**Background**
Survey, forestry and mountain-rescue crews carry tools, line and supplies over ground that no vehicle crosses. They need a heavy-lift quadcopter on 13-inch propellers, flown by hand through an onboard camera. They already own batteries, straps and ground stations.

**Goals**
- Carry 6 kg. The hanging points must hold 70 N.
- Hover for 9 minutes with 6 kg, using at most 80% of the battery.
- Give thrust of 1.5 times the take-off weight for 2 s. The frame must stand a 2 g pull-up.
- Weigh 1.95 kg without battery and load.
- Fit 850 x 800 mm with the propellers turning, and a 100 mm high drawer without battery, load and video antenna.
- A broken arm can be changed in the field with hand tools.

**Constraints**
- 1,000 aircraft a year.
- Battery: 8-cell lithium polymer, 16 Ah, 29.6 V nominal (33.6 V full), 3 kg, 150 mm long and 90 mm wide, carried on top. Its XT90 connector takes 90 A lasting.
- The load hangs in 25 mm webbing straps. Crews can carry a launch stand.
- Ground stations: 915 MHz control and 5.8 GHz analogue video, with an SMA video antenna. Cameras are the 19 mm size.
- Dry weather, dust and grit, air up to 40 °C.
- The maker is a small drone builder with its own assembly and test benches. Subcontractors offer machining, sheet metal, moulding, casting, printing, finishing and circuit boards; catalogue suppliers cover electronics, magnets, bearings and fasteners.

# The design

**What the weights ask of each rotor**

With 6 kg of load, 3 kg of battery and the 1.95 kg budget, the craft takes off at about 11 kg. A 2 g pull-up is then 11 x 9.81 x 2 / 4 = 54 N at each rotor, and that is my frame load. The pieces I end up with are heavier, so I work the hover at 11.3 kg: 28 N a rotor.

**Where the propellers go**

The battery stands on the top deck at the height of the blades, so its 90 mm width sets the layout. Motors on a 353 mm square leave 23 mm between the 330 mm discs. But the blades then pass 44 mm from the centre line beside the battery's front corner, and the battery reaches 45 mm. A 408 mm square clears it, but needs arms 275 mm long, a fifth softer than the ones below. I take a rectangle, 408 mm across and 353 mm lengthwise. The blades pass about 22 mm from the battery's corner, the discs stay 23 mm apart lengthwise, and the arms are 257 mm long.

The arms lie 37.5 degrees from the cross axis, and each pair meets on the centre line, 20 mm from the middle. Four separate arms, clamped between two plates, let a crew change one. A one-piece frame would be stiffer at the root, but one bad landing would scrap it.

**Arms and decks**

Carbon sheet is the obvious choice. At 1.6 against 2.7 g/cm3 it would bring a 137 g aluminium arm down to 81 g, and save 220 g over the four. I still choose aluminium 6061-T6. It is as stiff as sheet with fibres in all directions, and it leads the electronics' heat out to the arms, which I rely on below. The price is mass.

An arm is 17 x 10 mm, clamped out to 36 mm from where its pair meets. Its stiffness is 3 x 69,000 x 1,417 / 221³ = 27 N/mm, so it gives 1 mm in hover and 2 mm at 54 N. At 8 mm thick it would give twice as much. The worst section is at the root screw: 54 x 227 / 230 = 53 MPa, far below the alloy's yield of about 240 MPa. With its motor the arm rings at about 44 Hz, so the rotors pass through that at 2,600 rpm on the way to the hover speed.

Four 3 mm braces close a rectangle on lugs about 150 mm out, and stop the arms swinging sideways. Their ends leave a channel for the motor leads. The bottom and mid plates are 4 mm and the top plate 2 mm, on eight 35 mm pillars. Arms, braces and plates are routed flat from sheet, because 1,000 sets a year don't carry press tools, and inside corners have radii that the cutter can follow. One arm outline, turned over, serves both hands.

**The motor**

I drive the propellers directly. A winding of 440 rpm/V gives 0.0217 N m an ampere. I estimate that the 13 x 9 inch, three-blade propeller lifts 28 N at 6,900 rpm and 0.63 N m, which is 29 A; the motor's lasting rating is 0.75 N m. At 1.07 N m and about 49 A it should give 47 N at 8,900 rpm. That speed needs 20 V of the battery's 29.6. A 300 rpm/V winding would need 29.7 V, with nothing left for resistance. A 600 rpm/V one would need 67 A for the same torque.

The stator is bought wound, 42 mm across. Fourteen magnets sit in a turned S355 ring with a 2.1 mm wall, at a 0.3 mm air gap. The ring is pressed onto an aluminium bell and the shaft into it; the bell's spokes leave windows for cooling air.

Two 696 bearings carry the 6 mm shaft. An M3 end screw clamps a retainer, both inner rings and a spacer against the shaft's collar, so the lift goes metal to metal through the lower bearing into the base. At 54 N the lift adds at most 54 / 5.0 = 11 MPa to the screw's tightening stress. A wave washer preloads the pair with 20 N. The arm's 23 mm window lets a key reach that screw with the motor in place.

Bell and base are turned and milled. The shaft is 420 stainless, turned, hardened and ground. The propellers are injection moulded in PA6-GF30, 2,000 of each hand a year; the hub has draft, and six pockets that thin its walls.

**Current and its heat**

Hovering draws about 75 A, inside the plug's 90 A. The flight controller lets a burst of 170 A last 3 s. The speed controller holds each motor to 50 A.

Its four bridges make about 5 W each in hover. The bay is out of the propellers' wash, so fins there would do little. I lead the heat through a soft pad and a 2 mm heat sink into the mid plate, and on to the arms, which do lie in the wash. My estimate is 38 K above the air.

The 2,200 uF, 50 V capacitor clips into a moulded TPU cradle between two pillars. The flight controller sits above the speed controller on the same four screws, in silicone grommets. Camera, video transmitter, receiver and dipole are bought.

Three 3 mm leads run side by side along each arm under tape. The 8 AWG battery leads are tied to the tail pillars, so that a pull on the plug doesn't reach the solder. The four harnesses have 8, 6, 4 and 3 ways, so no plug fits another's socket.

**Hanging the load, and putting it together**

Legs long enough for a slung load would not fit a 100 mm drawer. The craft stands on 10 mm foam pads under the arms, and starts from a stand when loaded. It is meant to land on that stand too, but anywhere else it would come down on its load and tip, blades turning, so before release the stand must be made to clip to the arms and fly along as legs. Their height, and their weight on top of the 11.3 kg, have to be worked out; the model doesn't have these legs yet. Two straps pass over 14 mm necks of the bottom plate, 118 mm apart. The load beds on rubber pads that stand 1.35 mm below the screw heads.

Assembly starts with the press nuts and stack screws in the mid plate; then arms, bottom plate, pillars, bumpers and braces. The finished motors go on with four M4 screws each, from below. Then come radios, heat sink, boards, camera and top deck, and the propellers last. To change an arm, a crew undoes seven frame screws and four motor screws and cuts the tape; the leads stay soldered.

**Check against the brief**

- Payload 6 kg: thrust to be tested. Hanging points, 70 N: not shown yet. Doubled for 2 g, a neck sees 24 MPa from the load, a tenth of yield. But a tight strap presses the load on its pad, and each newton there bends the neck back by 17 / 37 = 0.46 MPa, so the tension that crews may use has to be worked out before release.
- Hover of 9 minutes: 0.8 x 16 Ah / 75 A = 10.2 minutes by estimate; to be tested.
- Thrust of 1.5 times the weight: 4 x 47 / 111 = 1.7 by estimate; to be tested.
- Frame at 2 g: the arm's root holds; the plates and screws around it are to be tested. At 11.3 kg the load is 55 N and the stress 55 MPa, of 240 at yield.
- Mass 1.95 kg: missed. The pieces come to about 2.24 kg before wires. Most of the excess is the price of aluminium. Carbon arms would still leave 2.24 - 0.22 = 2.02 kg and cost the heat path, so I ask the buyer: is about 2.3 kg with wires acceptable, plus the legs under load? Hover and thrust are worked at 2.3 kg, without the legs.
- Outline: met, 738 x 683 mm. Drawer: met, 82 mm over the shafts.
- Arm change with hand tools: met, with 2 and 2.5 mm hex keys and a knife.
- Landing with a load away from the stand: missed, until the legs' height, weight and hold on the arms are worked out.
- Battery plug (75 A of 90 A), load straps (25 mm on necks 26 mm long), camera (19 mm between its plates) and antenna jack (SMA): met. The battery's own strap has to pass under the top deck, above the boards and their leads; that is to be tested.
- Air at 40 °C: to be tested. The capacitor's core may reach 113 °C against its 135 °C rating, and it takes more ripple than its long-life rating, so it is a wearing part. Before release an ageing test must set its hours to replacement, so that it is changed before it can fail in flight. TPU softens near such heat, so the cradle's grip must be proved hot, or its plastic changed.
- Dust and grit: to be tested. The motors are open, and only the retainer's rim guards the lower bearing. The parts list names plain 696 bearings, so shielded ones must be specified.
- Radio links: to be tested, as the dipole's middle lies close to the metal deck.

There is no fuse, as on all such craft, because one that blew in flight would drop craft and load; the plug is the only hard disconnect. A short could start a fire, so each craft must get its first power from a current-limited bench supply, and after a crash the crew must pull the plug at once.

Some weak spots stay open. All rotors have right-hand threads, and rely on lock nuts, the bell's grooved seat and threadlocker. Plates, braces and motors are located by their screws alone. The camera's tilt holds by two M2 screws. Runs with hard stops must show that all these stay put, or two rotors need left-hand threads and the rest pins. The magnets have no lead-in, and the boards have no fiducials or panel rails; these are still to be drawn.

design.py (build123d, millimetres) builds the pieces and their assembly, and ends with product, the parts list, where each made piece names the folder of its shop programs. Its other words: bodies: what moves as one, the first standing still; joins: how the copies of a body hold; joints: a tree, each at 0 in the pose drawn; holds_by: the pair that keeps a setting, or hand, or load; flexible: thin and springy; cables: drawn only; order: each copy with the way it comes from, and how far; show: about six seconds of the product at work; in_place: wound, tied or threaded where it sits; carries: the load of its use; yearly: how many are made in a year; spec: the ratings, loads, sizes and flows of such a product; drives: what moves each axis; tools: tool points with their payload; balances: it walks, flies, swims or balances. Part 1 of 2:

FILE: design.py
"""13-inch heavy-lift FPV quadcopter. x to the right, y toward the nose, z up."""
import functools
import math

from build123d import *

# ---------------------------------------------------------------- sizes
PLATE = "aluminium 6061-T6"
M2_CLEAR, M3_CLEAR, M4_CLEAR = 2.2, 3.2, 4.3
PRESS_NUT_HOLE, PRESS_NUT_H = 4.2, 1.5  # M3 self-clinching nut

# Decks, from the floor up
FOOT_T, BOTTOM_T, ARM_T, MID_T, BAY_H, TOP_T = 10, 4, 10, 4, 35, 2
BRACE_T, BUMPER_T = 3, 3
ARM_Z = FOOT_T
BOTTOM_Z = ARM_Z - BOTTOM_T
MID_Z = ARM_Z + ARM_T
BAY_Z = MID_Z + MID_T
TOP_Z = BAY_Z + BAY_H
DECK_Z = TOP_Z + TOP_T

# Arms: u runs along an arm from where its pair meets on the centre line, v across it.
# An arm gives 27 N/mm at its motor: 1 mm hovering, 2 mm at 54 N (53 MPa at the root screw), and rings at 44 Hz.
ARM_L, ARM_W, ARM_ANGLE, ROOT_Y = 257, 17, 37.5, 20
EDGE = ARM_W / 2
ROOT_GAP = 0.2  # between two roots
CLAMP_U = 36  # the plates clamp a root out to here
ROOT_SCREW = (30, -3)  # u, v
ROOT_SLOT, ROOT_SLOT_AT = (14, 6), (13, -2)  # lightens the root between the plates, where the moment has fallen
KEY_SCREW_Y = 24  # stands in the notches of two roots
CROSS_SCREWS = [(145, 11.5), (154, 11.5)]  # u, v
SIDE_SCREWS = [(150, -11.5), (159, -11.5)]
LUG_V = 16
MOTOR_PITCH = 30  # motor face: four M4 on a 30 mm square
PAD_HALF, PAD_WAIST = 20.5, 15
PAD_WINDOW, PAD_WINDOW_CORNER = 23, 4  # under the motor
FOOT_U, FOOT_L, FOOT_W = 212, 34, 14  # landing pad
TAPE_U, TAPE_W, TAPE_T = (100, 184), 15, 0.3

# Braces
CROSS_Y, SIDE_X, BRACE_W, BRACE_FLARE, FLARE_FROM = 112.5, 121, 9, 8, 52
BRACE_END_V = 5.5  # leaves a channel for the motor leads

# Body
NOSE_POST, CENTRE_POST, TAIL_POST = (16.5, 85), (14, 38), (11, -92)
POST_D, POST_WAIST, POST_END, POST_THREAD = 6, 5, 12, 10
NOSE_Y, TAIL_Y, EAR_X, DECK_X, TAIL_X = 99, -97, 21, 18, 16
NOSE_WINDOW, NOSE_WINDOW_Y = (13, 24, 3), 77  # width, length, corner; in the mid plate, under the camera
STACK_PITCH = 30.5  # standard board stack, M3
SMA_Y, SMA_HOLE = -81, 6.5  # SMA bulkhead jack, 1/4-36
BATTERY_PAD, PAD_CORNER, BATTERY_PAD_Y = (26, 63, 2), 1, 3
STRAP_Y, STRAP_NECK = (46, 72), 14  # a 25 mm strap goes over each neck of the bottom plate
LOAD_PAD = (28, 8, 3)  # the load beds on two of them, clear of the screw heads
LOAD_PAD_Y = STRAP_Y[1] + LOAD_PAD[1] / 2

# Camera: 19 mm micro size, M2 side screws
CAMERA_W, CAMERA_Y, CAMERA_Z, CAMERA_TILT = 19, 92, 17, 12
CHEEK_T, M2_WASHER_T = 2.5, 0.3
CHEEK_X = (CAMERA_W + CHEEK_T) / 2
TAB_L, TAB_PLAY = 6, 0.05
CHEEK_PINCH = 0.04  # at each end: the cheeks are taller than the standoffs, so that the nose screws clamp them between the decks
LOWER_TABS, UPPER_TAB = (68, 90), 86

# Motor, size 4214; heights from its mounting face
MOTOR_D, MOTOR_H = 50, 36
BASE_T, BASE_HUB_D, LEG_W = 6, 27, 8
TUBE_D, SHOULDER_D, LAND_D = 18.95, 22, 12.5
BEARING_BORE, BEARING_D, BEARING_W = 6, 15, 5  # 696
# The end screw clamps retainer, both inner rings and their spacer against the shaft's collar, so thrust goes metal to metal, through
# the lower bearing to the land. A wave washer on the land lifts the upper outer ring with 20 N (+-3), whatever the thrust.
SEAT_D, SLIDING_SEAT_D = BEARING_D - 0.01, BEARING_D + 0.01  # the lower outer ring is pressed in, the upper one slides
JOURNAL_D, SPACER_BORE = BEARING_BORE - 0.01, 6.1  # g5: the rotor comes out by hand
LOWER_BEARING_Z, TUBE_H = 3.5, 27.5
PRELOAD_D, PRELOAD_BORE, PRELOAD_T, PRELOAD_H, PRELOAD_FREE = 14.6, 12, 0.2, 0.9, 1.75
UPPER_BEARING_Z = TUBE_H - BEARING_W
LAND_Z = (LOWER_BEARING_Z + BEARING_W, UPPER_BEARING_Z - PRELOAD_H)
SPACER_L = UPPER_BEARING_Z - LAND_Z[0]
SHAFT_END_Z = LOWER_BEARING_Z + 0.5  # short of the retainer, which must bear on the ring
STATOR_D, STATOR_BORE, STATOR_Z, STATOR_H, SLOTS, TOOTH_W = 42, 19, 11.5, 14, 12, 3.6
END_TURN = 2.5
AIR_GAP, POLES, MAGNET_W = 0.3, 14, 8
RING_BORE, RING_Z, RING_H = 45.8, 9.5, 19  # a wall of 2.1 keeps the steel behind the magnets under 1.7 T
RING_TOP = RING_Z + RING_H
SPIGOT_D, SPIGOT_BORE, SPIGOT_Z = RING_BORE + 0.06, 43, 24
MAGNET_TOP = STATOR_Z + STATOR_H
NOTCH_W = MAGNET_W + 0.2
BELL_HUB_Z, BELL_FLOOR_D, BELL_SEAT_D = 30, 16, 20
SPOKES, SPOKE_W, WINDOW_R, WINDOW_CORNER = 6, 4, (11.5, 20.5), 2
GROOVES, GROOVE_W, GROOVE_H, GROOVE_R = 12, 1.5, 0.3, 5.5  # the propeller's hub beds into them
SHAFT_D, SHAFT_SEAT_D, COLLAR_D, SHAFT_TOP, THREAD_Z = 6, 6.03, 8.5, 62, 46
RELIEF_W, RELIEF_D = 0.9, 5.6
END_THREAD, END_DRILL = 8, 10
RETAINER_D, RETAINER_T, RETAINER_BOSS = 13.5, 1.5, 0.3
BREAK = 0.3  # lead-in chamfers

# Propeller, 13 x 9 inch, three blades
PROP_R, BLADES = 165, 3
HUB_D, HUB_H, HUB_BORE, HUB_DRAFT = 21, 12, 6.05, 0.7
HUB_POCKETS, HUB_POCKET_D, HUB_POCKET_R, HUB_POCKET_H = 6, 3, 7.3, 9
EDGE_LAND, CAMBER, ALONG_CHORD = 0.8, 0.035, [0, 0.06, 0.18, 0.35, 0.55, 0.78, 1]  # the blade's section
BLADE = [  # radius, leading edge, trailing edge, height of the chord's middle, thickness, angle (9 inch pitch from radius 55 out)
    (6, 4.6, -4.6, 6.2, 4.3, 36), (18, 6.8, -6.6, 7, 4.4, 39), (30, 9.2, -9, 8.6, 4.4, 39.5), (42, 11, -10.5, 9.4, 4.3, 38),
    (55, 12, -11.5, 9.4, 4.1, 33.5), (67, 12.4, -11.6, 9.4, 3.8, 28.5), (79, 12.4, -11.3, 9.4, 3.6, 24.5), (91, 12, -10.8, 9.4, 3.3, 22),
    (103, 11.3, -10, 9.4, 3, 19.5), (116, 10.3, -9, 9.4, 2.6, 17.5), (128, 9.2, -8.1, 9.4, 2.2, 16), (140, 8, -7.2, 9.4, 1.8, 14.5),
    (153, 5.9, -6, 9.4, 1.4, 13.5), (PROP_R, 1.5, -4.2, 9, 1, 12.5)]
WASHER_D, WASHER_T = 18, 1.6  # ISO 7093: wide, so that the hub doesn't creep

# Boards
GROMMET_HOLE, GROMMET_D, GROMMET_LIP = 4, 6, 2.5
ESC_W, ESC_L, ESC_T, BOARD_CORNER = 50, 67, 2, 3
FC_W, FC_T = 37, 1.6
ESC_Z = BAY_Z + PRESS_NUT_H + GROMMET_LIP
FC_Z = ESC_Z + ESC_T + 2 * GROMMET_LIP
PHASE_PAD_X, PHASE_PAD_Y = 20.8, (3.2, 9.5, 21.3)
SINK_W, SINK_L, SINK_T, SINK_HOLE = 44, 50, 2, 6.6  # under the MOSFETs; its holes and notches go over six press nuts
GAP_PAD_W, GAP_PAD_L, GAP_PAD_T = SINK_W + 2, SINK_L + 2, ESC_Z - BAY_Z - SINK_T  # it overhangs the sink, which it insulates
BATTERY_PAD_AT = (7.7, -30)  # where the leads are soldered
CAP_D, CAP_L, CAP_PITCH, CAP_LEG, CAP_HOLE = 16, 35.5, 5, 0.8, 1.2  # the can sheds the heat of the bridges' ripple
CAN_PITCH, CAP_RISE = 7.5, 2.8  # of the legs where they leave the can; of its axis over the standoffs' waists, clear of the battery leads
CAP_Y, CAP_Z, CAP_NECK = -29, BAY_Z + BAY_H / 2 + CAP_RISE, 2  # its legs stand behind the heat sink and the key screw's nut, 3.2 above the mid plate
CRADLE_H, CRADLE_L, CRADLE_WEB, CRADLE_LIP = 6.8, 16, 2.4, 0.5  # it sits in the waists of two standoffs
SOCKET_D, SOCKET_H, PLUG_OUT = 2.9, 4.25, 2  # JST SH, 1 mm pitch, top entry
ESC_SOCKET = (-4, 29)
FC_SOCKETS = {"controller": (-4, 15), "camera": (7, 15), "video": (-6, -15), "radio": (6, -15)}
WAYS = {"Harness": 8, "Video": 6, "Radio": 4, "Camera": 3}  # no plug fits another lead's socket

# Radios and leads
VTX_W, VTX_L, VTX_H, VTX_Y, VTX_PITCH = 27, 30, 8, -59, 20
VTX_SOCKET, VTX_JACK = (-2, -12), (-11, 4)
RX_W, RX_L, RX_H, RX_Y = 18, 10, 4, -81
HOLDER_H, HOLDER_WALL, HOLDER_W, HOLDER_GRIP = 10, 1.6, 40, 0.3
DIPOLE_L, DIPOLE_Y, DIPOLE_Z, DIPOLE_BODY = 148, -99, 7, 4
TROUGH_W = DIPOLE_BODY + 2.8
DIPOLE_TIE_X, DIPOLE_TIE_W, DIPOLE_TIE_T = 17.5, 2.5, 1
MOTOR_LEAD, BATTERY_LEAD, SIGNAL_LEAD = 3, 6.2, 0.8  # 16, 8 and 28 AWG silicone wire
XT90_W, XT90_H, XT90_L, XT90_PITCH = 21, 10, 23, 11  # standard XT90 male plug
XT90_AT, XT90_TURN = (3.5, -160, BAY_Z + 30), 3
TIE_W, TIE_T, TIE_Z = 3.6, 1.2, BAY_Z + 26  # cable ties that take the plug's pull off the solder


# ---------------------------------------------------------------- places and outlines
def on_arm(u, v):
    """x, y of a point of the front right arm."""
    c, s = math.cos(math.radians(ARM_ANGLE)), math.sin(math.radians(ARM_ANGLE))
    return u * c - v * s, ROOT_Y + u * s + v * c


def to_arm(x, y):
    """u, v of a point on the front right arm."""
    c, s = math.cos(math.radians(ARM_ANGLE)), math.sin(math.radians(ARM_ANGLE))
    return x * c + (y - ROOT_Y) * s, (y - ROOT_Y) * c - x * s


def pair(*points):
    return [(side * x, y) for x, y in points for side in (1, -1)]


def four(*points):
    return [(sx * x, sy * y) for x, y in points for sx, sy in QUARTERS]


def both_sides(half):
    """The corners of a right half, followed by their mirror images."""
    return half + [(-x, y, r) for x, y, r in reversed(half) if x]


def both_ends(front):
    return front + [(x, -y, r) for x, y, r in reversed(front) if y]


def outline(corners):
    """A face with straight sides through corners (x, y, radius)."""
    turns = []
    for k, (x, y, r) in enumerate(corners):
        at = Vector(x, y)
        back, on = ((Vector(*corners[j % len(corners)][:2]) - at).normalized() for j in (k - 1, k + 1))
        half = math.radians(back.get_angle(on)) / 2
        reach = r / math.tan(half)
        turns.append((at + back * reach, at + (back + on).normalized() * (r / math.sin(half) - r), at + on * reach))
    with BuildSketch() as sketch:
        with BuildLine():
            for k, (start, middle, end) in enumerate(turns):
                Line(turns[k - 1][2], start)
                if corners[k][2]:
                    ThreePointArc(start, middle, end)
        make_face()
    return sketch.sketch


def section(points):
    """A half section (radius, z), to be turned about z."""
    with BuildSketch(Plane.XZ) as sketch:
        with BuildLine():
            Polyline(*points, close=True)
        make_face()
    return sketch.sketch


QUARTERS = [(1, -1), (1, 1), (-1, -1), (-1, 1)]  # rotors 1 to 4: rear right, front right, rear left, front left
BLADE_ANGLES = [20, 113, 34, 80]
MOTORS = four(on_arm(ARM_L, 0))
END_POSTS = pair(NOSE_POST, TAIL_POST)
CENTRE_POSTS = four(CENTRE_POST)
ROOT_SCREWS = four(on_arm(*ROOT_SCREW)) + [(0, KEY_SCREW_Y), (0, -KEY_SCREW_Y)]
STACK = four((STACK_PITCH / 2, STACK_PITCH / 2))
MOTOR_HOLES = four((MOTOR_PITCH / 2, MOTOR_PITCH / 2))
VTX_HOLES = four((VTX_PITCH / 2, VTX_PITCH / 2))
CROSS_HOLES = pair(*(on_arm(*p) for p in CROSS_SCREWS))
SIDE_HOLES = [(x, side * y) for x, y in (on_arm(*p) for p in SIDE_SCREWS) for side in (1, -1)]
CLAMP_TAB = [(*on_arm(CLAMP_U, EDGE), 3), (*on_arm(CLAMP_U, -EDGE), 3), (*on_arm(19, -EDGE), 6)]
UP = (Align.CENTER, Align.CENTER, Align.MIN)
DOWN = (Align.CENTER, Align.CENTER, Align.MAX)


# ---------------------------------------------------------------- frame
def make_arm():
    """Turned over, the same arm serves the other side."""
    mitre, pad = ROOT_GAP / 2, ARM_L
    corners = [
        (*to_arm(mitre, 13), 1), (-0.5, -EDGE, 2),  # root
        (144, -EDGE, 3), (146, -LUG_V, 2), (162, -LUG_V, 3), (169, -EDGE, 3),
        (pad - 23, -EDGE, 6), (pad - PAD_HALF + 1, -PAD_HALF - 1, 4.5), (pad, -PAD_WAIST, 12), (pad + PAD_HALF + 1, -PAD_HALF - 1, 4.5), (pad + PAD_WAIST, 0, 12),
        (pad + PAD_HALF + 1, PAD_HALF + 1, 4.5), (pad, PAD_WAIST, 12), (pad - PAD_HALF + 1, PAD_HALF + 1, 4.5), (pad - 23, EDGE, 6),
        (166, EDGE, 3), (157, LUG_V, 3), (141, LUG_V, 2), (139, EDGE, 3),
        (31, EDGE, 3), (26, 11, 3), (*to_arm(mitre, 33.9), 2)]
    with BuildPart() as arm:
        extrude(outline(corners), ARM_T)
        with Locations(to_arm(*CENTRE_POST), ROOT_SCREW, to_arm(0, KEY_SCREW_Y), *CROSS_SCREWS, *SIDE_SCREWS):
            Hole(M3_CLEAR / 2)
        with Locations((ARM_L, 0)):
            with Locations(*MOTOR_HOLES):
                Hole(M4_CLEAR / 2)
        with BuildSketch():
            with Locations((ARM_L, 0)):
                RectangleRounded(PAD_WINDOW, PAD_WINDOW, PAD_WINDOW_CORNER)
            with Locations(ROOT_SLOT_AT):
                SlotOverall(*ROOT_SLOT)
        extrude(amount=ARM_T, mode=Mode.SUBTRACT)
    return arm.part


def brace_window(inner, start, end):
    """The tapered window in a brace's flared end, with the brace along x."""
    return [(start, inner + 4, 1.3), (end, inner + 4, 1.5), (end, inner + 8.6, 1.5), (start, inner + 6.8, 1.3)]


def brace_corner(x=None, y=None, v=0):
    """Where the line at v along the arm crosses that x or y."""
    (x0, y0), (x1, y1) = on_arm(0, v), on_arm(1, v)
    return on_arm((x - x0) / (x1 - x0) if y is None else (y - y0) / (y1 - y0), v)


def make_cross_brace():
    outer = CROSS_Y + BRACE_W
    half = [(*brace_corner(y=CROSS_Y, v=BRACE_END_V), 3), (*on_arm(167, BRACE_END_V), 2), (121, outer + BRACE_FLARE, 4), (FLARE_FROM, outer, 60)]
    window = brace_window(CROSS_Y, 80, 100)
    with BuildPart() as brace:
        extrude(outline(both_sides(half)), BRACE_T)
        for side in (1, -1):
            extrude(outline([(side * x, y, r) for x, y, r in window]), BRACE_T, dir=(0, 0, 1), mode=Mode.SUBTRACT)
        with Locations(*CROSS_HOLES):
            Hole(PRESS_NUT_HOLE / 2)
    return brace.part


def make_side_brace():
    outer = SIDE_X + BRACE_W
    front = [(outer, FLARE_FROM, 60), (outer + BRACE_FLARE + 1, 108, 6), (*on_arm(170, -BRACE_END_V), 2), (*brace_corner(x=SIDE_X, v=-BRACE_END_V), 3)]
    window = brace_window(SIDE_X, 75, 95)
    with BuildPart() as brace:
        extrude(outline(both_ends(front)), BRACE_T, dir=(0, 0, 1))
        for side in (1, -1):
            extrude(outline([(x, side * y, r) for y, x, r in window]), BRACE_T, dir=(0, 0, 1), mode=Mode.SUBTRACT)
        with Locations(*SIDE_HOLES):
            Hole(PRESS_NUT_HOLE / 2)
    return brace.part


def make_bottom_plate():
    """. The load hangs in two straps, 118 apart, over the necks; a third can go through the slots.
    The craft has no legs: with a load on, it starts from a stand under its landing pads, and lands on it."""
    neck, head, end = STRAP_NECK / 2, LOAD_PAD[0] / 2, STRAP_Y[1] + LOAD_PAD[1]
    front = [(head, end, PAD_CORNER), (head, STRAP_Y[1], PAD_CORNER), (neck, STRAP_Y[1], 2), (neck, STRAP_Y[0], 2), (*on_arm(30, EDGE), 4), *CLAMP_TAB]
    with BuildPart() as plate:
        extrude(outline(both_sides(both_ends(front))), BOTTOM_T, dir=(0, 0, 1))
        with Locations(*ROOT_SCREWS, *CENTRE_POSTS, *STACK):  # the last four let a key reach the stack screws
            Hole(M3_CLEAR / 2)
        with BuildSketch():
            with Locations(*pair((8, 0))):
                SlotOverall(23, 3.5, rotation=90)
        extrude(amount=BOTTOM_T, mode=Mode.SUBTRACT)
    return plate.part


def tab_slots(*places):
    with BuildSketch() as slots:
        with Locations(*pair(*((CHEEK_X, y) for y in places))):
            SlotCenterToCenter(TAB_L - 0.6, CHEEK_T + 2 * TAB_PLAY, rotation=90)
    return slots.sketch


def make_mid_plate():
    """Lies under the top plate."""
    half = [(12, NOSE_Y - 1, 4), (EAR_X, 89, 5), (EAR_X, 81, 4), (DECK_X - 1, 76, 4), (DECK_X - 1, 47, 3), *both_ends(CLAMP_TAB),
            (TAIL_X, -46, 3), (TAIL_X - 1, -84, 4), (TAIL_X, -88, 4), (TAIL_X, TAIL_Y, 4)]
    with BuildPart() as plate:
        extrude(outline(both_sides(half)), MID_T, dir=(0, 0, 1))
        for side in (1, -1):
            extrude(outline([(side * x, y, 2) for x, y in ((5.5, 46), (12, 50), (12, 59), (5.5, 62))]), MID_T, dir=(0, 0, 1), mode=Mode.SUBTRACT)
        extrude(tab_slots(*LOWER_TABS), MID_T, mode=Mode.SUBTRACT)
        with BuildSketch():
            with Locations((0, 0), (0, VTX_Y)):
                SlotOverall(24, 6, rotation=90)
            with Locations((0, NOSE_WINDOW_Y)):
                RectangleRounded(*NOSE_WINDOW)
        extrude(amount=MID_T, mode=Mode.SUBTRACT)
        with Locations(*CENTRE_POSTS, *END_POSTS):
            Hole(M3_CLEAR / 2)
        with Locations(*ROOT_SCREWS, *STACK):
            Hole(PRESS_NUT_HOLE / 2)
        with Locations((0, VTX_Y)):
            with Locations(*VTX_HOLES):
                Hole(M2_CLEAR / 2)
    return plate.part


def make_top_plate():
    half = [(0, 87, 11), (9, 93, 4), (10.5, NOSE_Y + 2, 1.2), (EAR_X, 89, 5), (EAR_X, 81, 4), (DECK_X, 77, 4),
            (DECK_X, 45, 4), (DECK_X + 1.5, 42, 4), (DECK_X + 1.5, 34, 4), (DECK_X, 31, 4),
            (DECK_X, -29, 4), (DECK_X + 1.5, -32, 4), (DECK_X + 1.5, -40, 4), (TAIL_X + 0.5, -46, 8),
            (TAIL_X - 0.5, -84, 8), (TAIL_X, -88, 8), (TAIL_X, TAIL_Y, 3.5), (6.5, TAIL_Y, 2), (6.5, -88, 4)]
    window = [(0, -39.5, 4), (6.5, -45, 4), (3.2, -70, 2.5)]
    with BuildPart() as plate:
        extrude(outline(both_sides(half)), TOP_T, dir=(0, 0, 1))
        extrude(outline(both_sides(window)), TOP_T, dir=(0, 0, 1), mode=Mode.SUBTRACT)
        extrude(tab_slots(UPPER_TAB), TOP_T, mode=Mode.SUBTRACT)
        with BuildSketch():
            with Locations((0, 64)):
                SlotOverall(30, 7.5, rotation=90)
        extrude(amount=TOP_T, mode=Mode.SUBTRACT)
        with Locations(*CENTRE_POSTS, *END_POSTS):
            Hole(M3_CLEAR / 2)
        with Locations((0, SMA_Y)):
            Hole(SMA_HOLE / 2)
    return plate.part


def tab(at, level, length):
    """The corners of a tab that stands out from that level by length, with a relief for the cutter on each side."""
    way = math.copysign(1, length)
    a, b, relief = at + way * TAB_L / 2, at - way * TAB_L / 2, level - way * 1.6
    return [(a + way * 2.3, level, 0), (a + way * 2.3, relief, 1.1), (a, relief, 1.1), (a, level + length, 0.5),
            (b, level + length, 0.5), (b, relief, 1.1), (b - way * 2.3, relief, 1.1), (b - way * 2.3, level, 0)]


def make_camera_plate():
    """Drawn flat: x along the craft, y up from the mid plate. Side view."""
    foot, head = -CHEEK_PINCH, BAY_H + CHEEK_PINCH
    corners = [(LOWER_TABS[0] - 7.5, foot, 0.5), *tab(LOWER_TABS[0], foot, -3), *tab(LOWER_TABS[1], foot, -3), (97.5, foot, 1), (102, CAMERA_Z + 3, 6), (94, head, 1),
               *tab(UPPER_TAB, head, TOP_T - 0.3), (78.5, head, 0.5), (84, 11, 3), (LOWER_TABS[0] - 7.5, 8, 4)]
    with BuildPart() as plate:
        extrude(outline(corners), CHEEK_T, dir=(0, 0, 1))
        with BuildSketch():
            with Locations(*((CAMERA_Y - k, CAMERA_Z + 5.5 * k) for k in (-1, 0, 1))):  # three heights for the camera
                SlotCenterToCenter(4, M2_CLEAR, rotation=15)
        extrude(amount=CHEEK_T, mode=Mode.SUBTRACT)
    return plate.part


def make_nose_bumper():
    half = [(10, NOSE_Y + 2, 5), (EAR_X, 89, 5), (EAR_X, 80, 4), (13, 80, 3), (0, 84, 6)]
    with BuildPart() as bumper:
        extrude(outline(both_sides(half)), BUMPER_T, dir=(0, 0, 1))
        for side in (1, -1):
            extrude(outline([(side * x, y, 1.5) for x, y in ((2, 88), (11, 86), (8, 96), (2, 96))]), BUMPER_T, dir=(0, 0, 1), mode=Mode.SUBTRACT)
        with Locations(*pair(NOSE_POST)):
            Hole(M3_CLEAR / 2)
    return bumper.part


def make_tail_bumper():
    half = [(0, -90, 6), (8, -87, 3), (TAIL_X, -87, 4), (TAIL_X, TAIL_Y, 4)]
    with BuildPart() as bumper:
        extrude(outline(both_sides(half)), BUMPER_T, dir=(0, 0, 1))
        with Locations(*pair(TAIL_POST)):
            Hole(M3_CLEAR / 2)
    return bumper.part


def make_standoff():
    r, waist = POST_D / 2, POST_WAIST / 2
    half = [(r - BREAK, 0), (r, BREAK), (r, POST_END), (waist, POST_END + 2)]
    with BuildPart() as post:
        revolve(section([(0, 0), *half, *((x, BAY_H - z) for x, z in reversed(half)), (0, BAY_H)]), Axis.Z)
        for plane in (Plane.XY, Plane.YX.offset(-BAY_H)):
            with Locations(plane):
                Cylinder(3 / 2, POST_THREAD, align=UP, mode=Mode.SUBTRACT)
                Cylinder(2.5 / 2, POST_THREAD + 2, align=UP, mode=Mode.SUBTRACT)
    return post.part


def make_pad(width, length, thickness):
    with BuildPart() as pad:
        with BuildSketch():
            RectangleRounded(width, length, PAD_CORNER)
        extrude(amount=thickness)
    return pad.part


def make_battery_pad():
    return make_pad(*BATTERY_PAD)


def make_load_pad():
    return make_pad(*LOAD_PAD)


def make_landing_pad():
    with BuildPart() as pad:
        with BuildSketch():
            SlotOverall(FOOT_L, FOOT_W)
        extrude(amount=FOOT_T)
    return pad.part


def holder_pocket():
    """Cores out the trough from below."""
    with BuildPart() as pocket:
        with BuildSketch():
            with Locations((0, DIPOLE_Y)):
                RectangleRounded(HOLDER_W - 2 * HOLDER_WALL, DIPOLE_BODY - 0.4, 1)
        extrude(amount=DIPOLE_Z - DIPOLE_BODY / 2 - HOLDER_WALL, taper=2)
    return pocket.part


def make_antenna_holder():
    """Two sleeves for the tail standoffs, and a trough whose lips snap over the dipole. At its ends the lips give way to two cable ties."""
    sleeve, trough = POST_D / 2 + HOLDER_WALL, TROUGH_W / 2
    with BuildPart() as holder:
        with BuildSketch():
            with Locations(*pair(TAIL_POST)):
                Circle(sleeve)
            with Locations((0, DIPOLE_Y)):
                RectangleRounded(HOLDER_W, 2 * trough, 1.5)
            with Locations(*pair(TAIL_POST)):
                Rectangle(2 * sleeve, TAIL_POST[1] - DIPOLE_Y, align=(Align.CENTER, Align.MAX))
        extrude(amount=HOLDER_H, taper=1)
        with Locations(*pair(TAIL_POST)):
            Hole((POST_D - HOLDER_GRIP) / 2)
        with BuildSketch(Plane.YZ):
            with Locations((DIPOLE_Y, DIPOLE_Z)):
                Circle(DIPOLE_BODY / 2)
                Rectangle(DIPOLE_BODY - 0.7, HOLDER_H, align=(Align.CENTER, Align.MIN))
        extrude(amount=HOLDER_W, both=True, mode=Mode.SUBTRACT)
        with Locations((0, DIPOLE_Y + trough, DIPOLE_Z - DIPOLE_BODY / 2)):
            Box(DIPOLE_BODY + 0.4, 2 * trough, HOLDER_H, align=UP, mode=Mode.SUBTRACT)  # for the dipole's stem
        with Locations(*pair((HOLDER_W / 2, DIPOLE_Y))):
            with Locations((0, 0, DIPOLE_Z)):
                Box(HOLDER_W - 2 * DIPOLE_TIE_X + DIPOLE_TIE_W + 0.5, TROUGH_W, HOLDER_H, align=UP, mode=Mode.SUBTRACT)
        add(holder_pocket(), mode=Mode.SUBTRACT)
    return holder.part


def make_capacitor_cradle():
    """About the can's axis. Two sleeves spring into the waists of the rear centre standoffs."""
    x, shell = CENTRE_POST[0], CAP_D / 2 + HOLDER_WALL
    with BuildSketch() as wings:
        with Locations(*pair((x, 0))):
            Circle(POST_WAIST / 2 + HOLDER_WALL)
        Rectangle(2 * x, CRADLE_WEB)
    with BuildSketch() as middle:
        with Locations((0, -CRADLE_L / 5)):
            Rectangle(2 * shell, CRADLE_L)
    with BuildPart() as cradle:
        extrude(middle.sketch, -shell, taper=1)
        Cylinder(shell - 0.05, 2 * CRADLE_L, rotation=(90, 0, 0), mode=Mode.INTERSECT)
        extrude(middle.sketch, CRADLE_H / 2, taper=1)
        for way in (1, -1):
            extrude(wings.sketch, way * CRADLE_H / 2 - CAP_RISE, taper=1)
        with Locations(*pair((x, 0))):
            Hole((POST_WAIST - HOLDER_GRIP) / 2)
        add(cradle_trough(), mode=Mode.SUBTRACT)
    return cradle.part


def cradle_trough():
    with BuildPart() as trough:
        with BuildSketch(Plane.XZ):
            Circle(CAP_D / 2)
            Rectangle(CAP_D - 2 * CRADLE_LIP, CAP_D, align=(Align.CENTER, Align.MIN))
        extrude(amount=CRADLE_L, both=True)
    return trough.part


# ---------------------------------------------------------------- motor
def base_legs():
    """The four legs of the base, seen along the shaft."""
    with BuildSketch() as legs:
        Circle(BASE_HUB_D / 2)
        for angle in (45, 135):
            SlotCenterToCenter(MOTOR_PITCH * math.sqrt(2), LEG_W, rotation=angle)
        fillet([v for v in legs.vertices() if math.hypot(v.X, v.Y) < BASE_HUB_D / 2 + 0.1], 3.5)
    return legs.sketch


def make_motor_base():
    seat, sliding, land, tube = SEAT_D / 2, SLIDING_SEAT_D / 2, LAND_D / 2, TUBE_D / 2
    lower, upper = LAND_Z
    with BuildPart() as base:
        extrude(base_legs(), BASE_T)
        revolve(section([(0, BASE_T), (SHOULDER_D / 2, BASE_T), (SHOULDER_D / 2, STATOR_Z), (tube, STATOR_Z),
                         (tube, TUBE_H - BREAK), (tube - BREAK, TUBE_H), (0, TUBE_H)]), Axis.Z)
        revolve(section([(0, 0), (seat + BREAK, 0), (seat, BREAK), (seat, lower), (land, lower), (land, upper), (sliding, upper),
                         (sliding, TUBE_H - BREAK), (sliding + BREAK, TUBE_H), (0, TUBE_H)]), Axis.Z, mode=Mode.SUBTRACT)
        with Locations(*MOTOR_HOLES):
            Hole(4 / 2)
    return base.part


def bell_window():
    """One window, between two spokes."""
    with BuildSketch() as window:
        Circle(WINDOW_R[1])
        Circle(WINDOW_R[0], mode=Mode.SUBTRACT)
        with PolarLocations(MOTOR_D / 4, SPOKES, 180 / SPOKES):
            Rectangle(MOTOR_D / 2, SPOKE_W, mode=Mode.SUBTRACT)
        fillet(window.vertices(), WINDOW_CORNER)
    return window.sketch.faces().sort_by(Axis.X)[-1]


BELL_OUTSIDE = [(MOTOR_D / 2, RING_TOP), (MOTOR_D / 2, 30), (MOTOR_D / 2 - 1.5, 31.5), (BELL_SEAT_D / 2 + 1, 34), (BELL_SEAT_D / 2, 35), (BELL_SEAT_D / 2, MOTOR_H)]
BELL_INSIDE = [(BELL_FLOOR_D / 2, BELL_HUB_Z), (SPIGOT_BORE / 2, 29), (SPIGOT_BORE / 2, SPIGOT_Z)]


def make_bell():
    bore, spigot = SHAFT_D / 2, SPIGOT_D / 2
    with BuildPart() as bell:
        revolve(section([(bore, MOTOR_H), (bore, BELL_HUB_Z + BREAK), (bore + BREAK, BELL_HUB_Z), *BELL_INSIDE,
                         (spigot - BREAK, SPIGOT_Z), (spigot, SPIGOT_Z + BREAK), (spigot, RING_TOP), *BELL_OUTSIDE]), Axis.Z)
        with BuildSketch():
            with PolarLocations(0, SPOKES):
                add(bell_window())
        extrude(amount=MOTOR_H, mode=Mode.SUBTRACT)
        with Locations((0, 0, MAGNET_TOP)):
            with PolarLocations(RING_BORE / 2, POLES):  # the ribs that are left space the magnets
                Box(8, NOTCH_W, 3, align=DOWN, mode=Mode.SUBTRACT)
        with BuildSketch(Plane.XY.offset(MOTOR_H)):
            with PolarLocations(BELL_SEAT_D / 2, GROOVES):
                SlotCenterToCenter(BELL_SEAT_D - 2 * GROOVE_R, GROOVE_W)
        extrude(amount=-GROOVE_H, mode=Mode.SUBTRACT)
    return bell.part


def make_flux_ring():
    inner, outer = RING_BORE / 2, MOTOR_D / 2
    with BuildPart() as ring:
        revolve(section([(inner, 0), (outer - BREAK, 0), (outer, BREAK), (outer, RING_H), (inner + BREAK, RING_H), (inner, RING_H - BREAK)]), Axis.Z)
    return ring.part


def make_shaft():
    r, journal, seat, collar, relief = SHAFT_D / 2, JOURNAL_D / 2, SHAFT_SEAT_D / 2, COLLAR_D / 2, RELIEF_D / 2
    with BuildPart() as shaft:
        revolve(section([(0, SHAFT_END_Z), (journal - BREAK, SHAFT_END_Z), (journal, SHAFT_END_Z + BREAK),
                         (journal, TUBE_H - RELIEF_W), (relief, TUBE_H - RELIEF_W), (relief, TUBE_H), (collar, TUBE_H),
                         (collar, BELL_HUB_Z), (relief, BELL_HUB_Z), (relief, BELL_HUB_Z + RELIEF_W), (seat, BELL_HUB_Z + RELIEF_W),
                         (seat, MOTOR_H - BREAK), (r, MOTOR_H), (r, SHAFT_TOP - 0.7), (r - 0.7, SHAFT_TOP), (0, SHAFT_TOP)]), Axis.Z)
        with Locations((0, 0, SHAFT_END_Z)):
            Cylinder(3 / 2, END_THREAD, align=UP, mode=Mode.SUBTRACT)
            Cylinder(2.5 / 2, END_DRILL, align=UP, mode=Mode.SUBTRACT)
    return shaft.part


def make_ring(outer, bore, height):
    with BuildPart() as ring:
        Cylinder(outer / 2, height, align=UP)
        Hole(bore / 2)
    return ring.part


def make_retainer():
    """Its boss bears on the inner ring. Its rim keeps grit from the bearing, and holds the rotor if the bearing breaks up."""
    with BuildPart() as retainer:
        Cylinder(RETAINER_D / 2, RETAINER_T - RETAINER_BOSS, align=UP)
        Cylinder(COLLAR_D / 2, RETAINER_T, align=UP)
        Hole(M3_CLEAR / 2)
    return retainer.part


def make_bearing_spacer():
    return make_ring(COLLAR_D, SPACER_BORE, SPACER_L)


def make_preload_ring():
    """Three waves, at their working height."""
    wave, turns = (PRELOAD_H - PRELOAD_T) / 2, [math.radians(angle) for angle in range(0, 360, 10)]
    rims = [Edge.make_spline([(d / 2 * math.cos(a), d / 2 * math.sin(a), wave + wave * math.cos(3 * a)) for a in turns], periodic=True) for d in (PRELOAD_BORE, PRELOAD_D)]
    with BuildPart() as ring:
        extrude(Face.make_surface_from_curves(*rims), amount=PRELOAD_T, dir=(0, 0, 1))
    return ring.part


def make_stator_core():
    r = STATOR_D / 2
    with BuildPart() as core:
        with BuildSketch():
            Circle(r)
            Circle(r - 1.2, mode=Mode.SUBTRACT)
            with PolarLocations(r, SLOTS, 180 / SLOTS):
                Rectangle(4, 2, mode=Mode.SUBTRACT)  # slot openings
            with PolarLocations(r - 5.5, SLOTS):
                Rectangle(10, TOOTH_W)
            Circle(12.3)
            Circle(STATOR_BORE / 2, mode=Mode.SUBTRACT)
        extrude(amount=STATOR_H)
    return core.part


def make_winding():
    """Twelve coils, and the ring of wire that links them underneath."""
    with BuildPart() as coil:
        for radius, width, over in ((12.8, 6.4, END_TURN - 0.7), (19, 9.6, END_TURN)):
            with BuildSketch(Plane.YZ.offset(radius)):
                with Locations((0, STATOR_H / 2)):
                    RectangleRounded(width, STATOR_H + 2 * over, over)
        loft()
        Box(2 * STATOR_D, TOOTH_W, STATOR_H, align=UP, mode=Mode.SUBTRACT)
    with BuildPart() as winding:
        with PolarLocations(0, SLOTS):
            add(coil.part)
        with BuildSketch(Plane.XY.offset(-END_TURN - 0.8)):
            Circle(16)
            Circle(13.6, mode=Mode.SUBTRACT)
        extrude(amount=2)
    return winding.part


def make_magnet():
    with BuildPart() as magnet:
        with BuildSketch():
            Circle(RING_BORE / 2 - 0.03)
            Circle(STATOR_D / 2 + AIR_GAP, mode=Mode.SUBTRACT)
            Rectangle(MOTOR_D, MAGNET_W, align=(Align.MIN, Align.CENTER), mode=Mode.INTERSECT)
        extrude(amount=STATOR_H)
    return magnet.part


# ---------------------------------------------------------------- propeller
def blade_rows():
    """The blade's rows, with two more on a smooth curve between each pair."""
    ends = [[2 * a - b for a, b in zip(BLADE[k], BLADE[j])] for k, j in ((0, 1), (-1, -2))]
    rows = [ends[0], *BLADE, ends[1]]
    return [[b + t * (c - a + t * (2 * a - 5 * b + 4 * c - d + t * (3 * (b - c) + d - a))) / 2 for a, b, c, d in zip(*rows[k:k + 4])]
            for k in range(len(BLADE) - 1) for t in (0, 1 / 3, 2 / 3)] + [BLADE[-1]]


def blade_lines(row, hand):
    """Points of the upper and the lower face at one radius, from the leading edge back. hand: 1 turns anticlockwise."""
    radius, lead, trail, middle, thick, degrees = row
    angle = math.radians(degrees)
    width, upper, lower = lead - trail, [], []
    for s in ALONG_CHORD:
        mean = middle + (0.5 - s) * width * math.tan(angle) + 4 * s * (1 - s) * CAMBER * width
        swell = s ** 0.7 * (1 - s) / 0.316
        half = (EDGE_LAND + (thick - EDGE_LAND) * swell) / math.cos(angle) / 2
        upper.append((radius, hand * (lead - s * width), mean + half))
        lower.append((radius, hand * (lead - s * width), mean - half))
    return upper, lower


def blade_section(row, hand):
    upper, lower = blade_lines(row, hand)
    faces = [Edge.make_spline([Vector(p) for p in points], parameters=ALONG_CHORD) for points in (upper, lower)]
    return Face(Wire([faces[0], Edge.make_line(upper[-1], lower[-1]), faces[1], Edge.make_line(lower[0], upper[0])]))


@functools.cache
def make_propeller(hand):
    with BuildPart() as blade:
        loft([blade_section(row, hand) for row in blade_rows()])
    with BuildPart() as propeller:
        Cone(HUB_D / 2, HUB_D / 2 - HUB_H * math.tan(math.radians(HUB_DRAFT)), HUB_H, align=UP, rotation=(0, 0, 180 / BLADES))
        with PolarLocations(0, BLADES):
            add(blade.part)
        Hole(HUB_BORE / 2)
        with Locations((0, 0, HUB_H)):
            with PolarLocations(HUB_POCKET_R, HUB_POCKETS, 180 / HUB_POCKETS):
                Cone(HUB_POCKET_D / 2 - 0.15, HUB_POCKET_D / 2, HUB_POCKET_H, align=DOWN, mode=Mode.SUBTRACT)
    return propeller.part


def make_propeller_ccw():
    return make_propeller(1)


def make_propeller_cw():
    return make_propeller(-1)


# ---------------------------------------------------------------- boards
def make_speed_controller():
    with BuildPart() as board:
        with BuildSketch():
            RectangleRounded(ESC_W, ESC_L, BOARD_CORNER)
        extrude(amount=ESC_T)
        with Locations(*STACK):
            Hole(GROMMET_HOLE / 2)
        with Locations(*pair((CAP_PITCH / 2, CAP_Y))):
            Hole(CAP_HOLE / 2)
    return board.part


def make_heat_sink():
    """Spreads the speed controller's heat into the mid plate, which leads it to the arms in the propellers' wash.."""
    notch = [(SINK_HOLE / 2, SINK_L / 2, 1), (SINK_HOLE / 2, KEY_SCREW_Y - SINK_HOLE / 2, 3)]
    with BuildPart() as sink:
        extrude(outline(both_sides(both_ends([*reversed(notch), (SINK_W / 2, SINK_L / 2, BOARD_CORNER)]))), SINK_T, dir=(0, 0, 1))
        with Locations(*STACK):
            Hole(SINK_HOLE / 2)
    return sink.part


def make_gap_pad():
    """The parts under the board sink into it. It also covers the key screws and their nuts.."""
    with BuildPart() as pad:
        with BuildSketch():
            RectangleRounded(GAP_PAD_W, GAP_PAD_L, BOARD_CORNER)
        extrude(amount=GAP_PAD_T)
        with Locations(*STACK):
            Hole(SINK_HOLE / 2)
    return pad.part


def make_flight_controller():
    with BuildPart() as board:
        with BuildSketch():
            RectangleRounded(FC_W, FC_W, BOARD_CORNER)
        extrude(amount=FC_T)
        with Locations(*STACK):
            Hole(GROMMET_HOLE / 2)
    return board.part


# ---------------------------------------------------------------- bought parts
def make_button_screw(d, length):
    """ISO 7380."""
    head, height, key = {3: (5.7, 1.65, 2), 4: (7.6, 2.2, 2.5)}[d]
    with BuildPart() as screw:
        with BuildSketch(Plane.XZ):
            with BuildLine():
                Polyline((head / 2, 0.15 * height), (head / 2, 0), (d / 2, 0), (d / 2, 0.12 * d - length), (0.38 * d, -length), (0, -length), (0, height), (0.62 * key, height))
                RadiusArc((0.62 * key, height), (head / 2, 0.15 * height), 0.55 * head)
            make_face()
        revolve(axis=Axis.Z)
        with BuildSketch(Plane.XY.offset(height)):
            RegularPolygon(key / 2, 6, major_radius=False)
        extrude(amount=-0.63 * height, mode=Mode.SUBTRACT)
    return screw.part


def make_cap_screw(d, length):
    """ISO 4762."""
    head, key = {2: (3.8, 1.5)}[d]
    with BuildPart() as screw:
        Cylinder(head / 2, d, align=UP)
        Cylinder(d / 2, length, align=DOWN)
        chamfer([screw.edges().sort_by(Axis.Z)[k] for k in (0, -1)], 0.1 * d)
        with BuildSketch(Plane.XY.offset(d)):
            RegularPolygon(key / 2, 6, major_radius=False)
        extrude(amount=-0.55 * d, mode=Mode.SUBTRACT)
    return screw.part


def make_lock_nut(d):
    """ISO 10511."""
    flats, body, height = {3: (5.5, 2.4, 4), 6: (10, 5.2, 7)}[d]
    with BuildPart() as nut:
        with BuildSketch():
            RegularPolygon(flats / 2, 6, major_radius=False)
        extrude(amount=body)
        with Locations((0, 0, body)):
            Cone(0.47 * flats, 0.4 * flats, height - body, align=UP)
        Hole(d / 2)
    return nut.part


def make_press_nut():
    with BuildPart() as nut:
        Cylinder(6.3 / 2, PRESS_NUT_H, align=UP)
        Cylinder(PRESS_NUT_HOLE / 2, 0.9, align=DOWN)
        Hole(3 / 2)
    return nut.part


def make_grommet(board):
    with BuildPart() as grommet:
        Cylinder(GROMMET_D / 2, GROMMET_LIP, align=DOWN)
        Cylinder(GROMMET_HOLE / 2, board, align=UP)
        with Locations((0, 0, board)):
            Cylinder(GROMMET_D / 2, GROMMET_LIP, align=UP)
        Hole(3.1 / 2)
    return grommet.part


def make_socket(ways):
    with BuildPart() as socket:
        Box(ways + 2, SOCKET_D, SOCKET_H, align=UP)
        with Locations((0, 0, SOCKET_H)):
            Box(ways + 0.6, SOCKET_D - 1, 3, align=DOWN, mode=Mode.SUBTRACT)
    return socket.part


def make_plug(ways):
    """Stands on the mouth of its socket."""
    with BuildPart() as plug:
        Box(ways + 0.64, SOCKET_D - 1, 3, align=DOWN)
        Box(ways + 2, SOCKET_D - 0.1, PLUG_OUT, align=UP)
    return plug.part


def make_capacitor():
    """Lies along -y, its legs bent down and drawn together into the board at z = 0."""
    lift = CAP_Z - ESC_Z - ESC_T
    with BuildPart() as capacitor:
        with BuildSketch(Plane.XZ.offset(CAP_NECK)):
            with Locations((0, lift)):
                Circle(CAP_D / 2)
        extrude(amount=CAP_L)
        fillet(capacitor.edges().filter_by(GeomType.CIRCLE), 0.8)
        for side in (1, -1):
            x, wide = side * CAP_PITCH / 2, side * CAN_PITCH / 2
            with BuildLine():
                FilletPolyline((x, 0, -ESC_T - 0.8), (x, 0, lift / 2), (wide, 0, lift), (wide, -CAP_NECK - 1, lift), radius=1.5)
            with BuildSketch(Plane.XY.offset(-ESC_T - 0.8)):
                with Locations((x, 0)):
                    Circle(CAP_LEG / 2)
            sweep()
    return capacitor.part


def make_camera():
    """Looks along +y; its side screws lie on the x axis."""
    with BuildPart() as camera:
        with Locations((0, -3.5, 0)):
            Box(CAMERA_W, 14, CAMERA_W)
        fillet(camera.edges().filter_by(Axis.Y), 2)
        with Locations(Plane.ZX):
            Cylinder(6.5, 11, align=UP)
            with Locations((0, 0, 11)):
                Cylinder(7, 7, align=UP)
            with Locations((0, 0, 18)):
                Cylinder(5.5, 0.8, align=DOWN, mode=Mode.SUBTRACT)
        for plane in (Plane.YZ, Plane.ZY):
            with Locations(plane.offset(CAMERA_W / 2)):
                Cylinder(2 / 2, 4.5, align=DOWN, mode=Mode.SUBTRACT)
    return camera.part


def make_video_transmitter():
    with BuildPart() as unit:
        with BuildSketch():
            RectangleRounded(VTX_W, VTX_L, 2)
        extrude(amount=VTX_H)
        with Locations((0, 0, VTX_H)):
            with GridLocations(0, 2.6, 1, 11):
                Box(VTX_W, 1.4, 2.4, align=DOWN, mode=Mode.SUBTRACT)  # fins
        with Locations((*VTX_SOCKET, VTX_H - 3)):
            add(make_socket(WAYS["Video"]))
        with Locations((*VTX_SOCKET, VTX_H - 3 + SOCKET_H)):
            Box(WAYS["Video"] + 0.6, SOCKET_D - 1, 3, align=DOWN, mode=Mode.SUBTRACT)
        with Locations(Plane.XZ.offset(VTX_L / 2)):
            with Locations(VTX_JACK):
                Cylinder(1.5, 3, align=UP)  # MMCX
        with Locations(*VTX_HOLES):
            Cylinder(2 / 2, 5, align=UP, mode=Mode.SUBTRACT)
    return unit.part


def make_receiver():
    with BuildPart() as unit:
        Box(RX_W, RX_L, RX_H, align=UP)
        fillet(unit.edges().filter_by(Axis.X), 1)
    return unit.part


def make_dipole():
    with BuildPart() as dipole:
        with Locations(Plane.YZ):
            Cylinder(DIPOLE_BODY / 2, HOLDER_W + 2)
            Cylinder(1, DIPOLE_L)
            with Locations((0, 0, DIPOLE_L / 2 - 5), (0, 0, 5 - DIPOLE_L / 2)):
                Cylinder(1.3, 10)
        with Locations(Plane.ZX):
            Cylinder(1.6, 6, align=UP)
    return dipole.part


def make_antenna_jack():
    """Right-angle SMA bulkhead jack; its shoulder is at z = 0."""
    with BuildPart() as jack:
        with BuildSketch():
            RegularPolygon(4, 6, major_radius=False)
        extrude(amount=-2)
        Cylinder(6.35 / 2, 10, align=UP)
        with Locations((0, 0, -2)):
            Box(6, 6, 6, align=DOWN)
        with Locations(Plane.ZY):
            with Locations((-5, 0)):
                Cylinder(1.6, 11, align=UP)
        with Locations((0, 0, 10)):
            Cylinder(4.6 / 2, 2, align=DOWN, mode=Mode.SUBTRACT)
    return jack.part


def make_jack_nut():
    with BuildPart() as nut:
        with BuildSketch():
            RegularPolygon(4, 6, major_radius=False)
        extrude(amount=2)
        Hole(6.35 / 2)
    return nut.part


def make_battery_plug():
    """The leads enter at y = 0, and the mouth faces -y. One side is cut off at the corners, as a key."""
    w, h = XT90_W / 2, XT90_H / 2
    shape = lambda wall: outline([(w - wall, h - wall, 0.6), (3 - w, h - wall, 1), (wall - w, h - 3, 1), (wall - w, 3 - h, 1), (3 - w, wall - h, 1), (w - wall, wall - h, 0.6)])
    with BuildPart() as plug:
        extrude(Plane.XZ * shape(0), XT90_L, dir=(0, -1, 0))
        extrude(Plane.XZ.offset(XT90_L) * shape(0.9), 11, dir=(0, 1, 0), mode=Mode.SUBTRACT)
        with Locations((1, -5.5, h), (1, -5.5, -h)):
            Box(XT90_W - 7, 8, 0.6, mode=Mode.SUBTRACT)  # a sunk panel on each side, with ribs to grip
            with GridLocations(0, 1.2, 1, 6):
                Box(XT90_W - 7, 0.6, 1.4, mode=Mode.SUBTRACT)
        with Locations(Plane.XZ):
            with Locations(*pair((XT90_PITCH / 2, 0))):
                Cylinder(4.5 / 2, XT90_L - 1, align=UP)
                Cylinder(BATTERY_LEAD / 2, 5, align=DOWN)  # solder cups
    return plug.part


def make_tape():
    """Wound round an arm and its three leads."""
    shape = lambda t: outline(both_sides([(EDGE + t, -t, t), (EDGE + t, ARM_T + t / 2, t), (1.5 * MOTOR_LEAD + t / 2, ARM_T + MOTOR_LEAD + 0.2 + t, 1 + t)]))
    with BuildPart() as tape:
        extrude(Plane.YZ * shape(TAPE_T), TAPE_W / 2, both=True)
        extrude(Plane.YZ * shape(0), TAPE_W / 2, both=True, mode=Mode.SUBTRACT)
    return tape.part


def make_tie():
    """Drawn round a standoff and a battery lead that cross side by side."""
    across, along = POST_D + BATTERY_LEAD, 2 * BATTERY_LEAD
    with BuildPart() as tie:
        with BuildSketch():
            RectangleRounded(across + 2 * TIE_T, along + 2 * TIE_T, POST_D / 2 + TIE_T)
            RectangleRounded(across, along, POST_D / 2, mode=Mode.SUBTRACT)
        extrude(amount=TIE_W / 2, both=True)
        with Locations((0, -along / 2, 0)):
            Box(6.4, 4.6, 6.2, align=(Align.CENTER, Align.MAX, Align.CENTER))  # ratchet head
    return tie.part

def make_dipole_tie():
    """Drawn round the holder's trough and the dipole in it."""
    half = TROUGH_W / 2
    shape = lambda t: outline(both_sides([(half + t, -t, t), (half + t, DIPOLE_Z + t / 2, t), (DIPOLE_BODY / 4 + t / 2, DIPOLE_Z + DIPOLE_BODY / 2 + t, 1 + t)]))
    with BuildPart() as tie:
        extrude(Plane.YZ * shape(DIPOLE_TIE_T), DIPOLE_TIE_W / 2, both=True)
        extrude(Plane.YZ * shape(0), DIPOLE_TIE_W / 2, both=True, mode=Mode.SUBTRACT)
        with Locations((0, -half, DIPOLE_Z / 2)):
            Box(4.5, 3.5, 4.5, align=(Align.CENTER, Align.MAX, Align.CENTER))  # ratchet head
    return tie.part


# ---------------------------------------------------------------- assembly
def arm_place(sx, sy, z):
    """At the root of that quarter's arm, with x along it."""
    return Location((0, sy * ROOT_Y, z), (0, 0, sy * (ARM_ANGLE if sx > 0 else 180 - ARM_ANGLE)))


def upright(points, z):
    return [Location((x, y, z)) for x, y in points]


def from_below(points, z):
    return [Location((x, y, z), (180, 0, 0)) for x, y in points]


ARMS = [arm_place(sx, sy, ARM_Z) * (Location() if sx == sy else Location((0, 0, ARM_T), (180, 0, 0))) for sx, sy in QUARTERS]
STATORS = [arm_place(sx, sy, MID_Z) * Location((ARM_L, 0, 0)) for sx, sy in QUARTERS]
ROTORS = [Location((x, y, MID_Z), (0, 0, angle)) for (x, y), angle in zip(MOTORS, BLADE_ANGLES)]
BEARING_LEVELS = (LOWER_BEARING_Z, UPPER_BEARING_Z)
BRACE_BOLTS = [(s * x, s * y) for holes in (CROSS_HOLES, SIDE_HOLES) for s in (1, -1) for x, y in holes]
CAMERA = Location((0, CAMERA_Y, BAY_Z + CAMERA_Z), (CAMERA_TILT, 0, 0))
CAMERA_SIDES = [Location((side * (CAMERA_W / 2 + CHEEK_T), CAMERA_Y, BAY_Z + CAMERA_Z), (0, side * 90, 0)) for side in (1, -1)]
XT90 = Location(XT90_AT, (0, 0, XT90_TURN))
SOCKETS = {name: (x, y, FC_Z + FC_T) for name, (x, y) in FC_SOCKETS.items()}
SOCKETS["speed"] = (*ESC_SOCKET, ESC_Z + ESC_T)
SOCKETS["transmitter"] = (VTX_SOCKET[0], VTX_Y + VTX_SOCKET[1], BAY_Z + VTX_H - 3)

if __name__ == "__main__":
    arm, cross_brace, side_brace, cheek, post = make_arm(), make_cross_brace(), make_side_brace(), make_camera_plate(), make_standoff()
    base, core, winding, bell, ring, magnet = make_motor_base(), make_stator_core(), make_winding(), make_bell(), make_flux_ring(), make_magnet()
    shaft, retainer, foot, tape, press_nut = make_shaft(), make_retainer(), make_landing_pad(), make_tape(), make_press_nut()
    spacer, preload_ring, tie, dipole_tie, load_pad = make_bearing_spacer(), make_preload_ring(), make_tie(), make_dipole_tie(), make_load_pad()
    outer_ring, inner_ring = make_ring(BEARING_D, 9.4, BEARING_W), make_ring(8.9, BEARING_BORE, BEARING_W)
    m3 = {length: make_button_screw(3, length) for length in (8, 14, 16, 20, 25)}
    m4, m2_short, m2_long = make_button_screw(4, 16), make_cap_screw(2, 6), make_cap_screw(2, 8)
    prop_washer, prop_nut, stack_nut, m2_washer = make_ring(WASHER_D, 6.4, WASHER_T), make_lock_nut(6), make_lock_nut(3), make_ring(5, M2_CLEAR, M2_WASHER_T)
    thick_grommet, thin_grommet, sleeve = make_grommet(ESC_T), make_grommet(FC_T), make_ring(BATTERY_LEAD + 1.4, BATTERY_LEAD, 10)
    socket, plug = ({name: make(ways) for name, ways in WAYS.items()} for make in (make_socket, make_plug))
    lift = lambda z: Location((0, 0, z))
    assembly = Compound(children=[
        lift(MID_Z) * make_mid_plate(),  # Mid plate-1
        lift(BOTTOM_Z) * make_bottom_plate(),  # Bottom plate-1
        lift(TOP_Z) * make_top_plate(),  # Top plate-1
        *[place * arm for place in ARMS],  # Arm
        *[Location((0, 0, MID_Z), (0, 0, turn)) * cross_brace for turn in (0, 180)],  # Cross brace
        *[Location((0, 0, MID_Z), (0, 0, turn)) * side_brace for turn in (0, 180)],  # Side brace
        *[Plane.YZ.offset(side * CHEEK_X - CHEEK_T / 2).location * Location((0, BAY_Z, 0)) * cheek for side in (1, -1)],  # Camera plate
        lift(MID_Z - BUMPER_T) * make_nose_bumper(),  # Nose bumper-1
        lift(MID_Z - BUMPER_T) * make_tail_bumper(),  # Tail bumper-1
        *[place * post for place in upright(CENTRE_POSTS + END_POSTS, BAY_Z)],  # Standoff
        *[place * press_nut for place in upright(ROOT_SCREWS + STACK, BAY_Z) + upright(BRACE_BOLTS, MID_Z + BRACE_T)],  # Press nut
        *[place * m3[20] for place in from_below(ROOT_SCREWS, BOTTOM_Z)],  # Root screw
        *[place * m3[25] for place in from_below(CENTRE_POSTS, BOTTOM_Z)],  # Standoff screw
        *[place * m3[14] for place in from_below(END_POSTS, MID_Z - BUMPER_T)],  # Bumper screw
        *[place * m3[16] for place in from_below(BRACE_BOLTS, ARM_Z)],  # Brace screw
        *[place * m3[8] for place in upright(CENTRE_POSTS + END_POSTS, DECK_Z)],  # Top screw
        Location((0, BATTERY_PAD_Y, DECK_Z)) * make_battery_pad(),  # Battery pad-1
        *[place * load_pad for place in upright([(0, LOAD_PAD_Y), (0, -LOAD_PAD_Y)], BOTTOM_Z - LOAD_PAD[2])],  # Load pad
        *[arm_place(*q, 0) * Location((FOOT_U, 0, 0)) * foot for q in QUARTERS],  # Landing pad
        *[arm_place(*q, ARM_Z) * Location((u, 0, 0)) * tape for q in QUARTERS for u in TAPE_U],  # Lead tape
        *[place * base for place in STATORS],  # Motor base
        *[place * hole * m4 for place in STATORS for hole in from_below(MOTOR_HOLES, -ARM_T)],  # Motor screw
        *[place * lift(STATOR_Z) * core for place in STATORS],  # Stator core
        *[place * lift(STATOR_Z) * winding for place in STATORS],  # Stator winding
        *[place * lift(z) * outer_ring for place in STATORS for z in BEARING_LEVELS],  # Bearing outer ring
        *[place * lift(z) * inner_ring for place in ROTORS for z in BEARING_LEVELS],  # Bearing inner ring
        *[place * shaft for place in ROTORS],  # Shaft
        *[place * bell for place in ROTORS],  # Bell
        *[place * lift(RING_Z) * ring for place in ROTORS],  # Flux ring
        *[place * Location((0, 0, STATOR_Z), (0, 0, 360 * k / POLES)) * magnet for place in ROTORS for k in range(POLES)],  # Magnet
        *[place * lift(LAND_Z[1]) * preload_ring for place in STATORS],  # Preload ring
        *[place * lift(LAND_Z[0]) * spacer for place in ROTORS],  # Bearing spacer
        *[place * lift(LOWER_BEARING_Z - RETAINER_T) * retainer for place in ROTORS],  # Retainer
        *[place * Location((0, 0, LOWER_BEARING_Z - RETAINER_T), (180, 0, 0)) * m3[8] for place in ROTORS],  # Shaft screw
        *[ROTORS[k] * lift(MOTOR_H) * make_propeller_cw() for k in (0, 3)],  # Propeller CW
        *[ROTORS[k] * lift(MOTOR_H) * make_propeller_ccw() for k in (1, 2)],  # Propeller CCW
        *[place * lift(MOTOR_H + HUB_H) * prop_washer for place in ROTORS],  # Propeller washer
        *[place * lift(MOTOR_H + HUB_H + WASHER_T) * prop_nut for place in ROTORS],  # Propeller nut
        *[place * m3[25] for place in from_below(STACK, MID_Z)],  # Stack screw
        lift(BAY_Z) * make_heat_sink(),  # Heat sink-1
        lift(BAY_Z + SINK_T) * make_gap_pad(),  # Gap pad-1
        lift(ESC_Z) * make_speed_controller(),  # Speed controller-1
        lift(FC_Z) * make_flight_controller(),  # Flight controller-1
        *[place * thick_grommet for place in upright(STACK, ESC_Z)],  # Lower grommet
        *[place * thin_grommet for place in upright(STACK, FC_Z)],  # Upper grommet
        *[place * stack_nut for place in upright(STACK, FC_Z + FC_T + GROMMET_LIP)],  # Stack nut
        Location((0, CAP_Y, ESC_Z + ESC_T)) * make_capacitor(),  # Capacitor-1
        Location((0, -CENTRE_POST[1], CAP_Z)) * make_capacitor_cradle(),  # Capacitor cradle-1
        *[Location(SOCKETS[name]) * socket["Harness"] for name in ("speed", "controller")],  # Harness socket
        Location(SOCKETS["video"]) * socket["Video"],  # Video socket-1
        Location(SOCKETS["radio"]) * socket["Radio"],  # Radio socket-1
        Location(SOCKETS["camera"]) * socket["Camera"],  # Camera socket-1
        *[Location(SOCKETS[name]) * lift(SOCKET_H) * plug["Harness"] for name in ("speed", "controller")],  # Harness plug
        *[Location(SOCKETS[name]) * lift(SOCKET_H) * plug["Video"] for name in ("video", "transmitter")],  # Video plug
        Location(SOCKETS["radio"]) * lift(SOCKET_H) * plug["Radio"],  # Radio plug-1
        Location(SOCKETS["camera"]) * lift(SOCKET_H) * plug["Camera"],  # Camera plug-1
        CAMERA * make_camera(),  # Camera-1
        *[place * m2_washer for place in CAMERA_SIDES],  # Camera washer
        *[place * lift(M2_WASHER_T) * m2_short for place in CAMERA_SIDES],  # Camera screw
        Location((0, VTX_Y, BAY_Z)) * make_video_transmitter(),  # Video transmitter-1
        *[Location((0, VTX_Y, 0)) * place * m2_long for place in from_below(VTX_HOLES, MID_Z)],  # Transmitter screw
        Location((0, RX_Y, BAY_Z)) * make_receiver(),  # Receiver-1
        lift(BAY_Z) * make_antenna_holder(),  # Antenna holder-1
        Location((0, DIPOLE_Y, BAY_Z + DIPOLE_Z)) * make_dipole(),  # Dipole-1
        *[place * dipole_tie for place in upright(pair((DIPOLE_TIE_X, DIPOLE_Y)), BAY_Z)],  # Dipole tie
        Location((0, SMA_Y, TOP_Z)) * make_antenna_jack(),  # Antenna jack-1
        Location((0, SMA_Y, DECK_Z)) * make_jack_nut(),  # Jack nut-1
        XT90 * make_battery_plug(),  # Battery plug-1
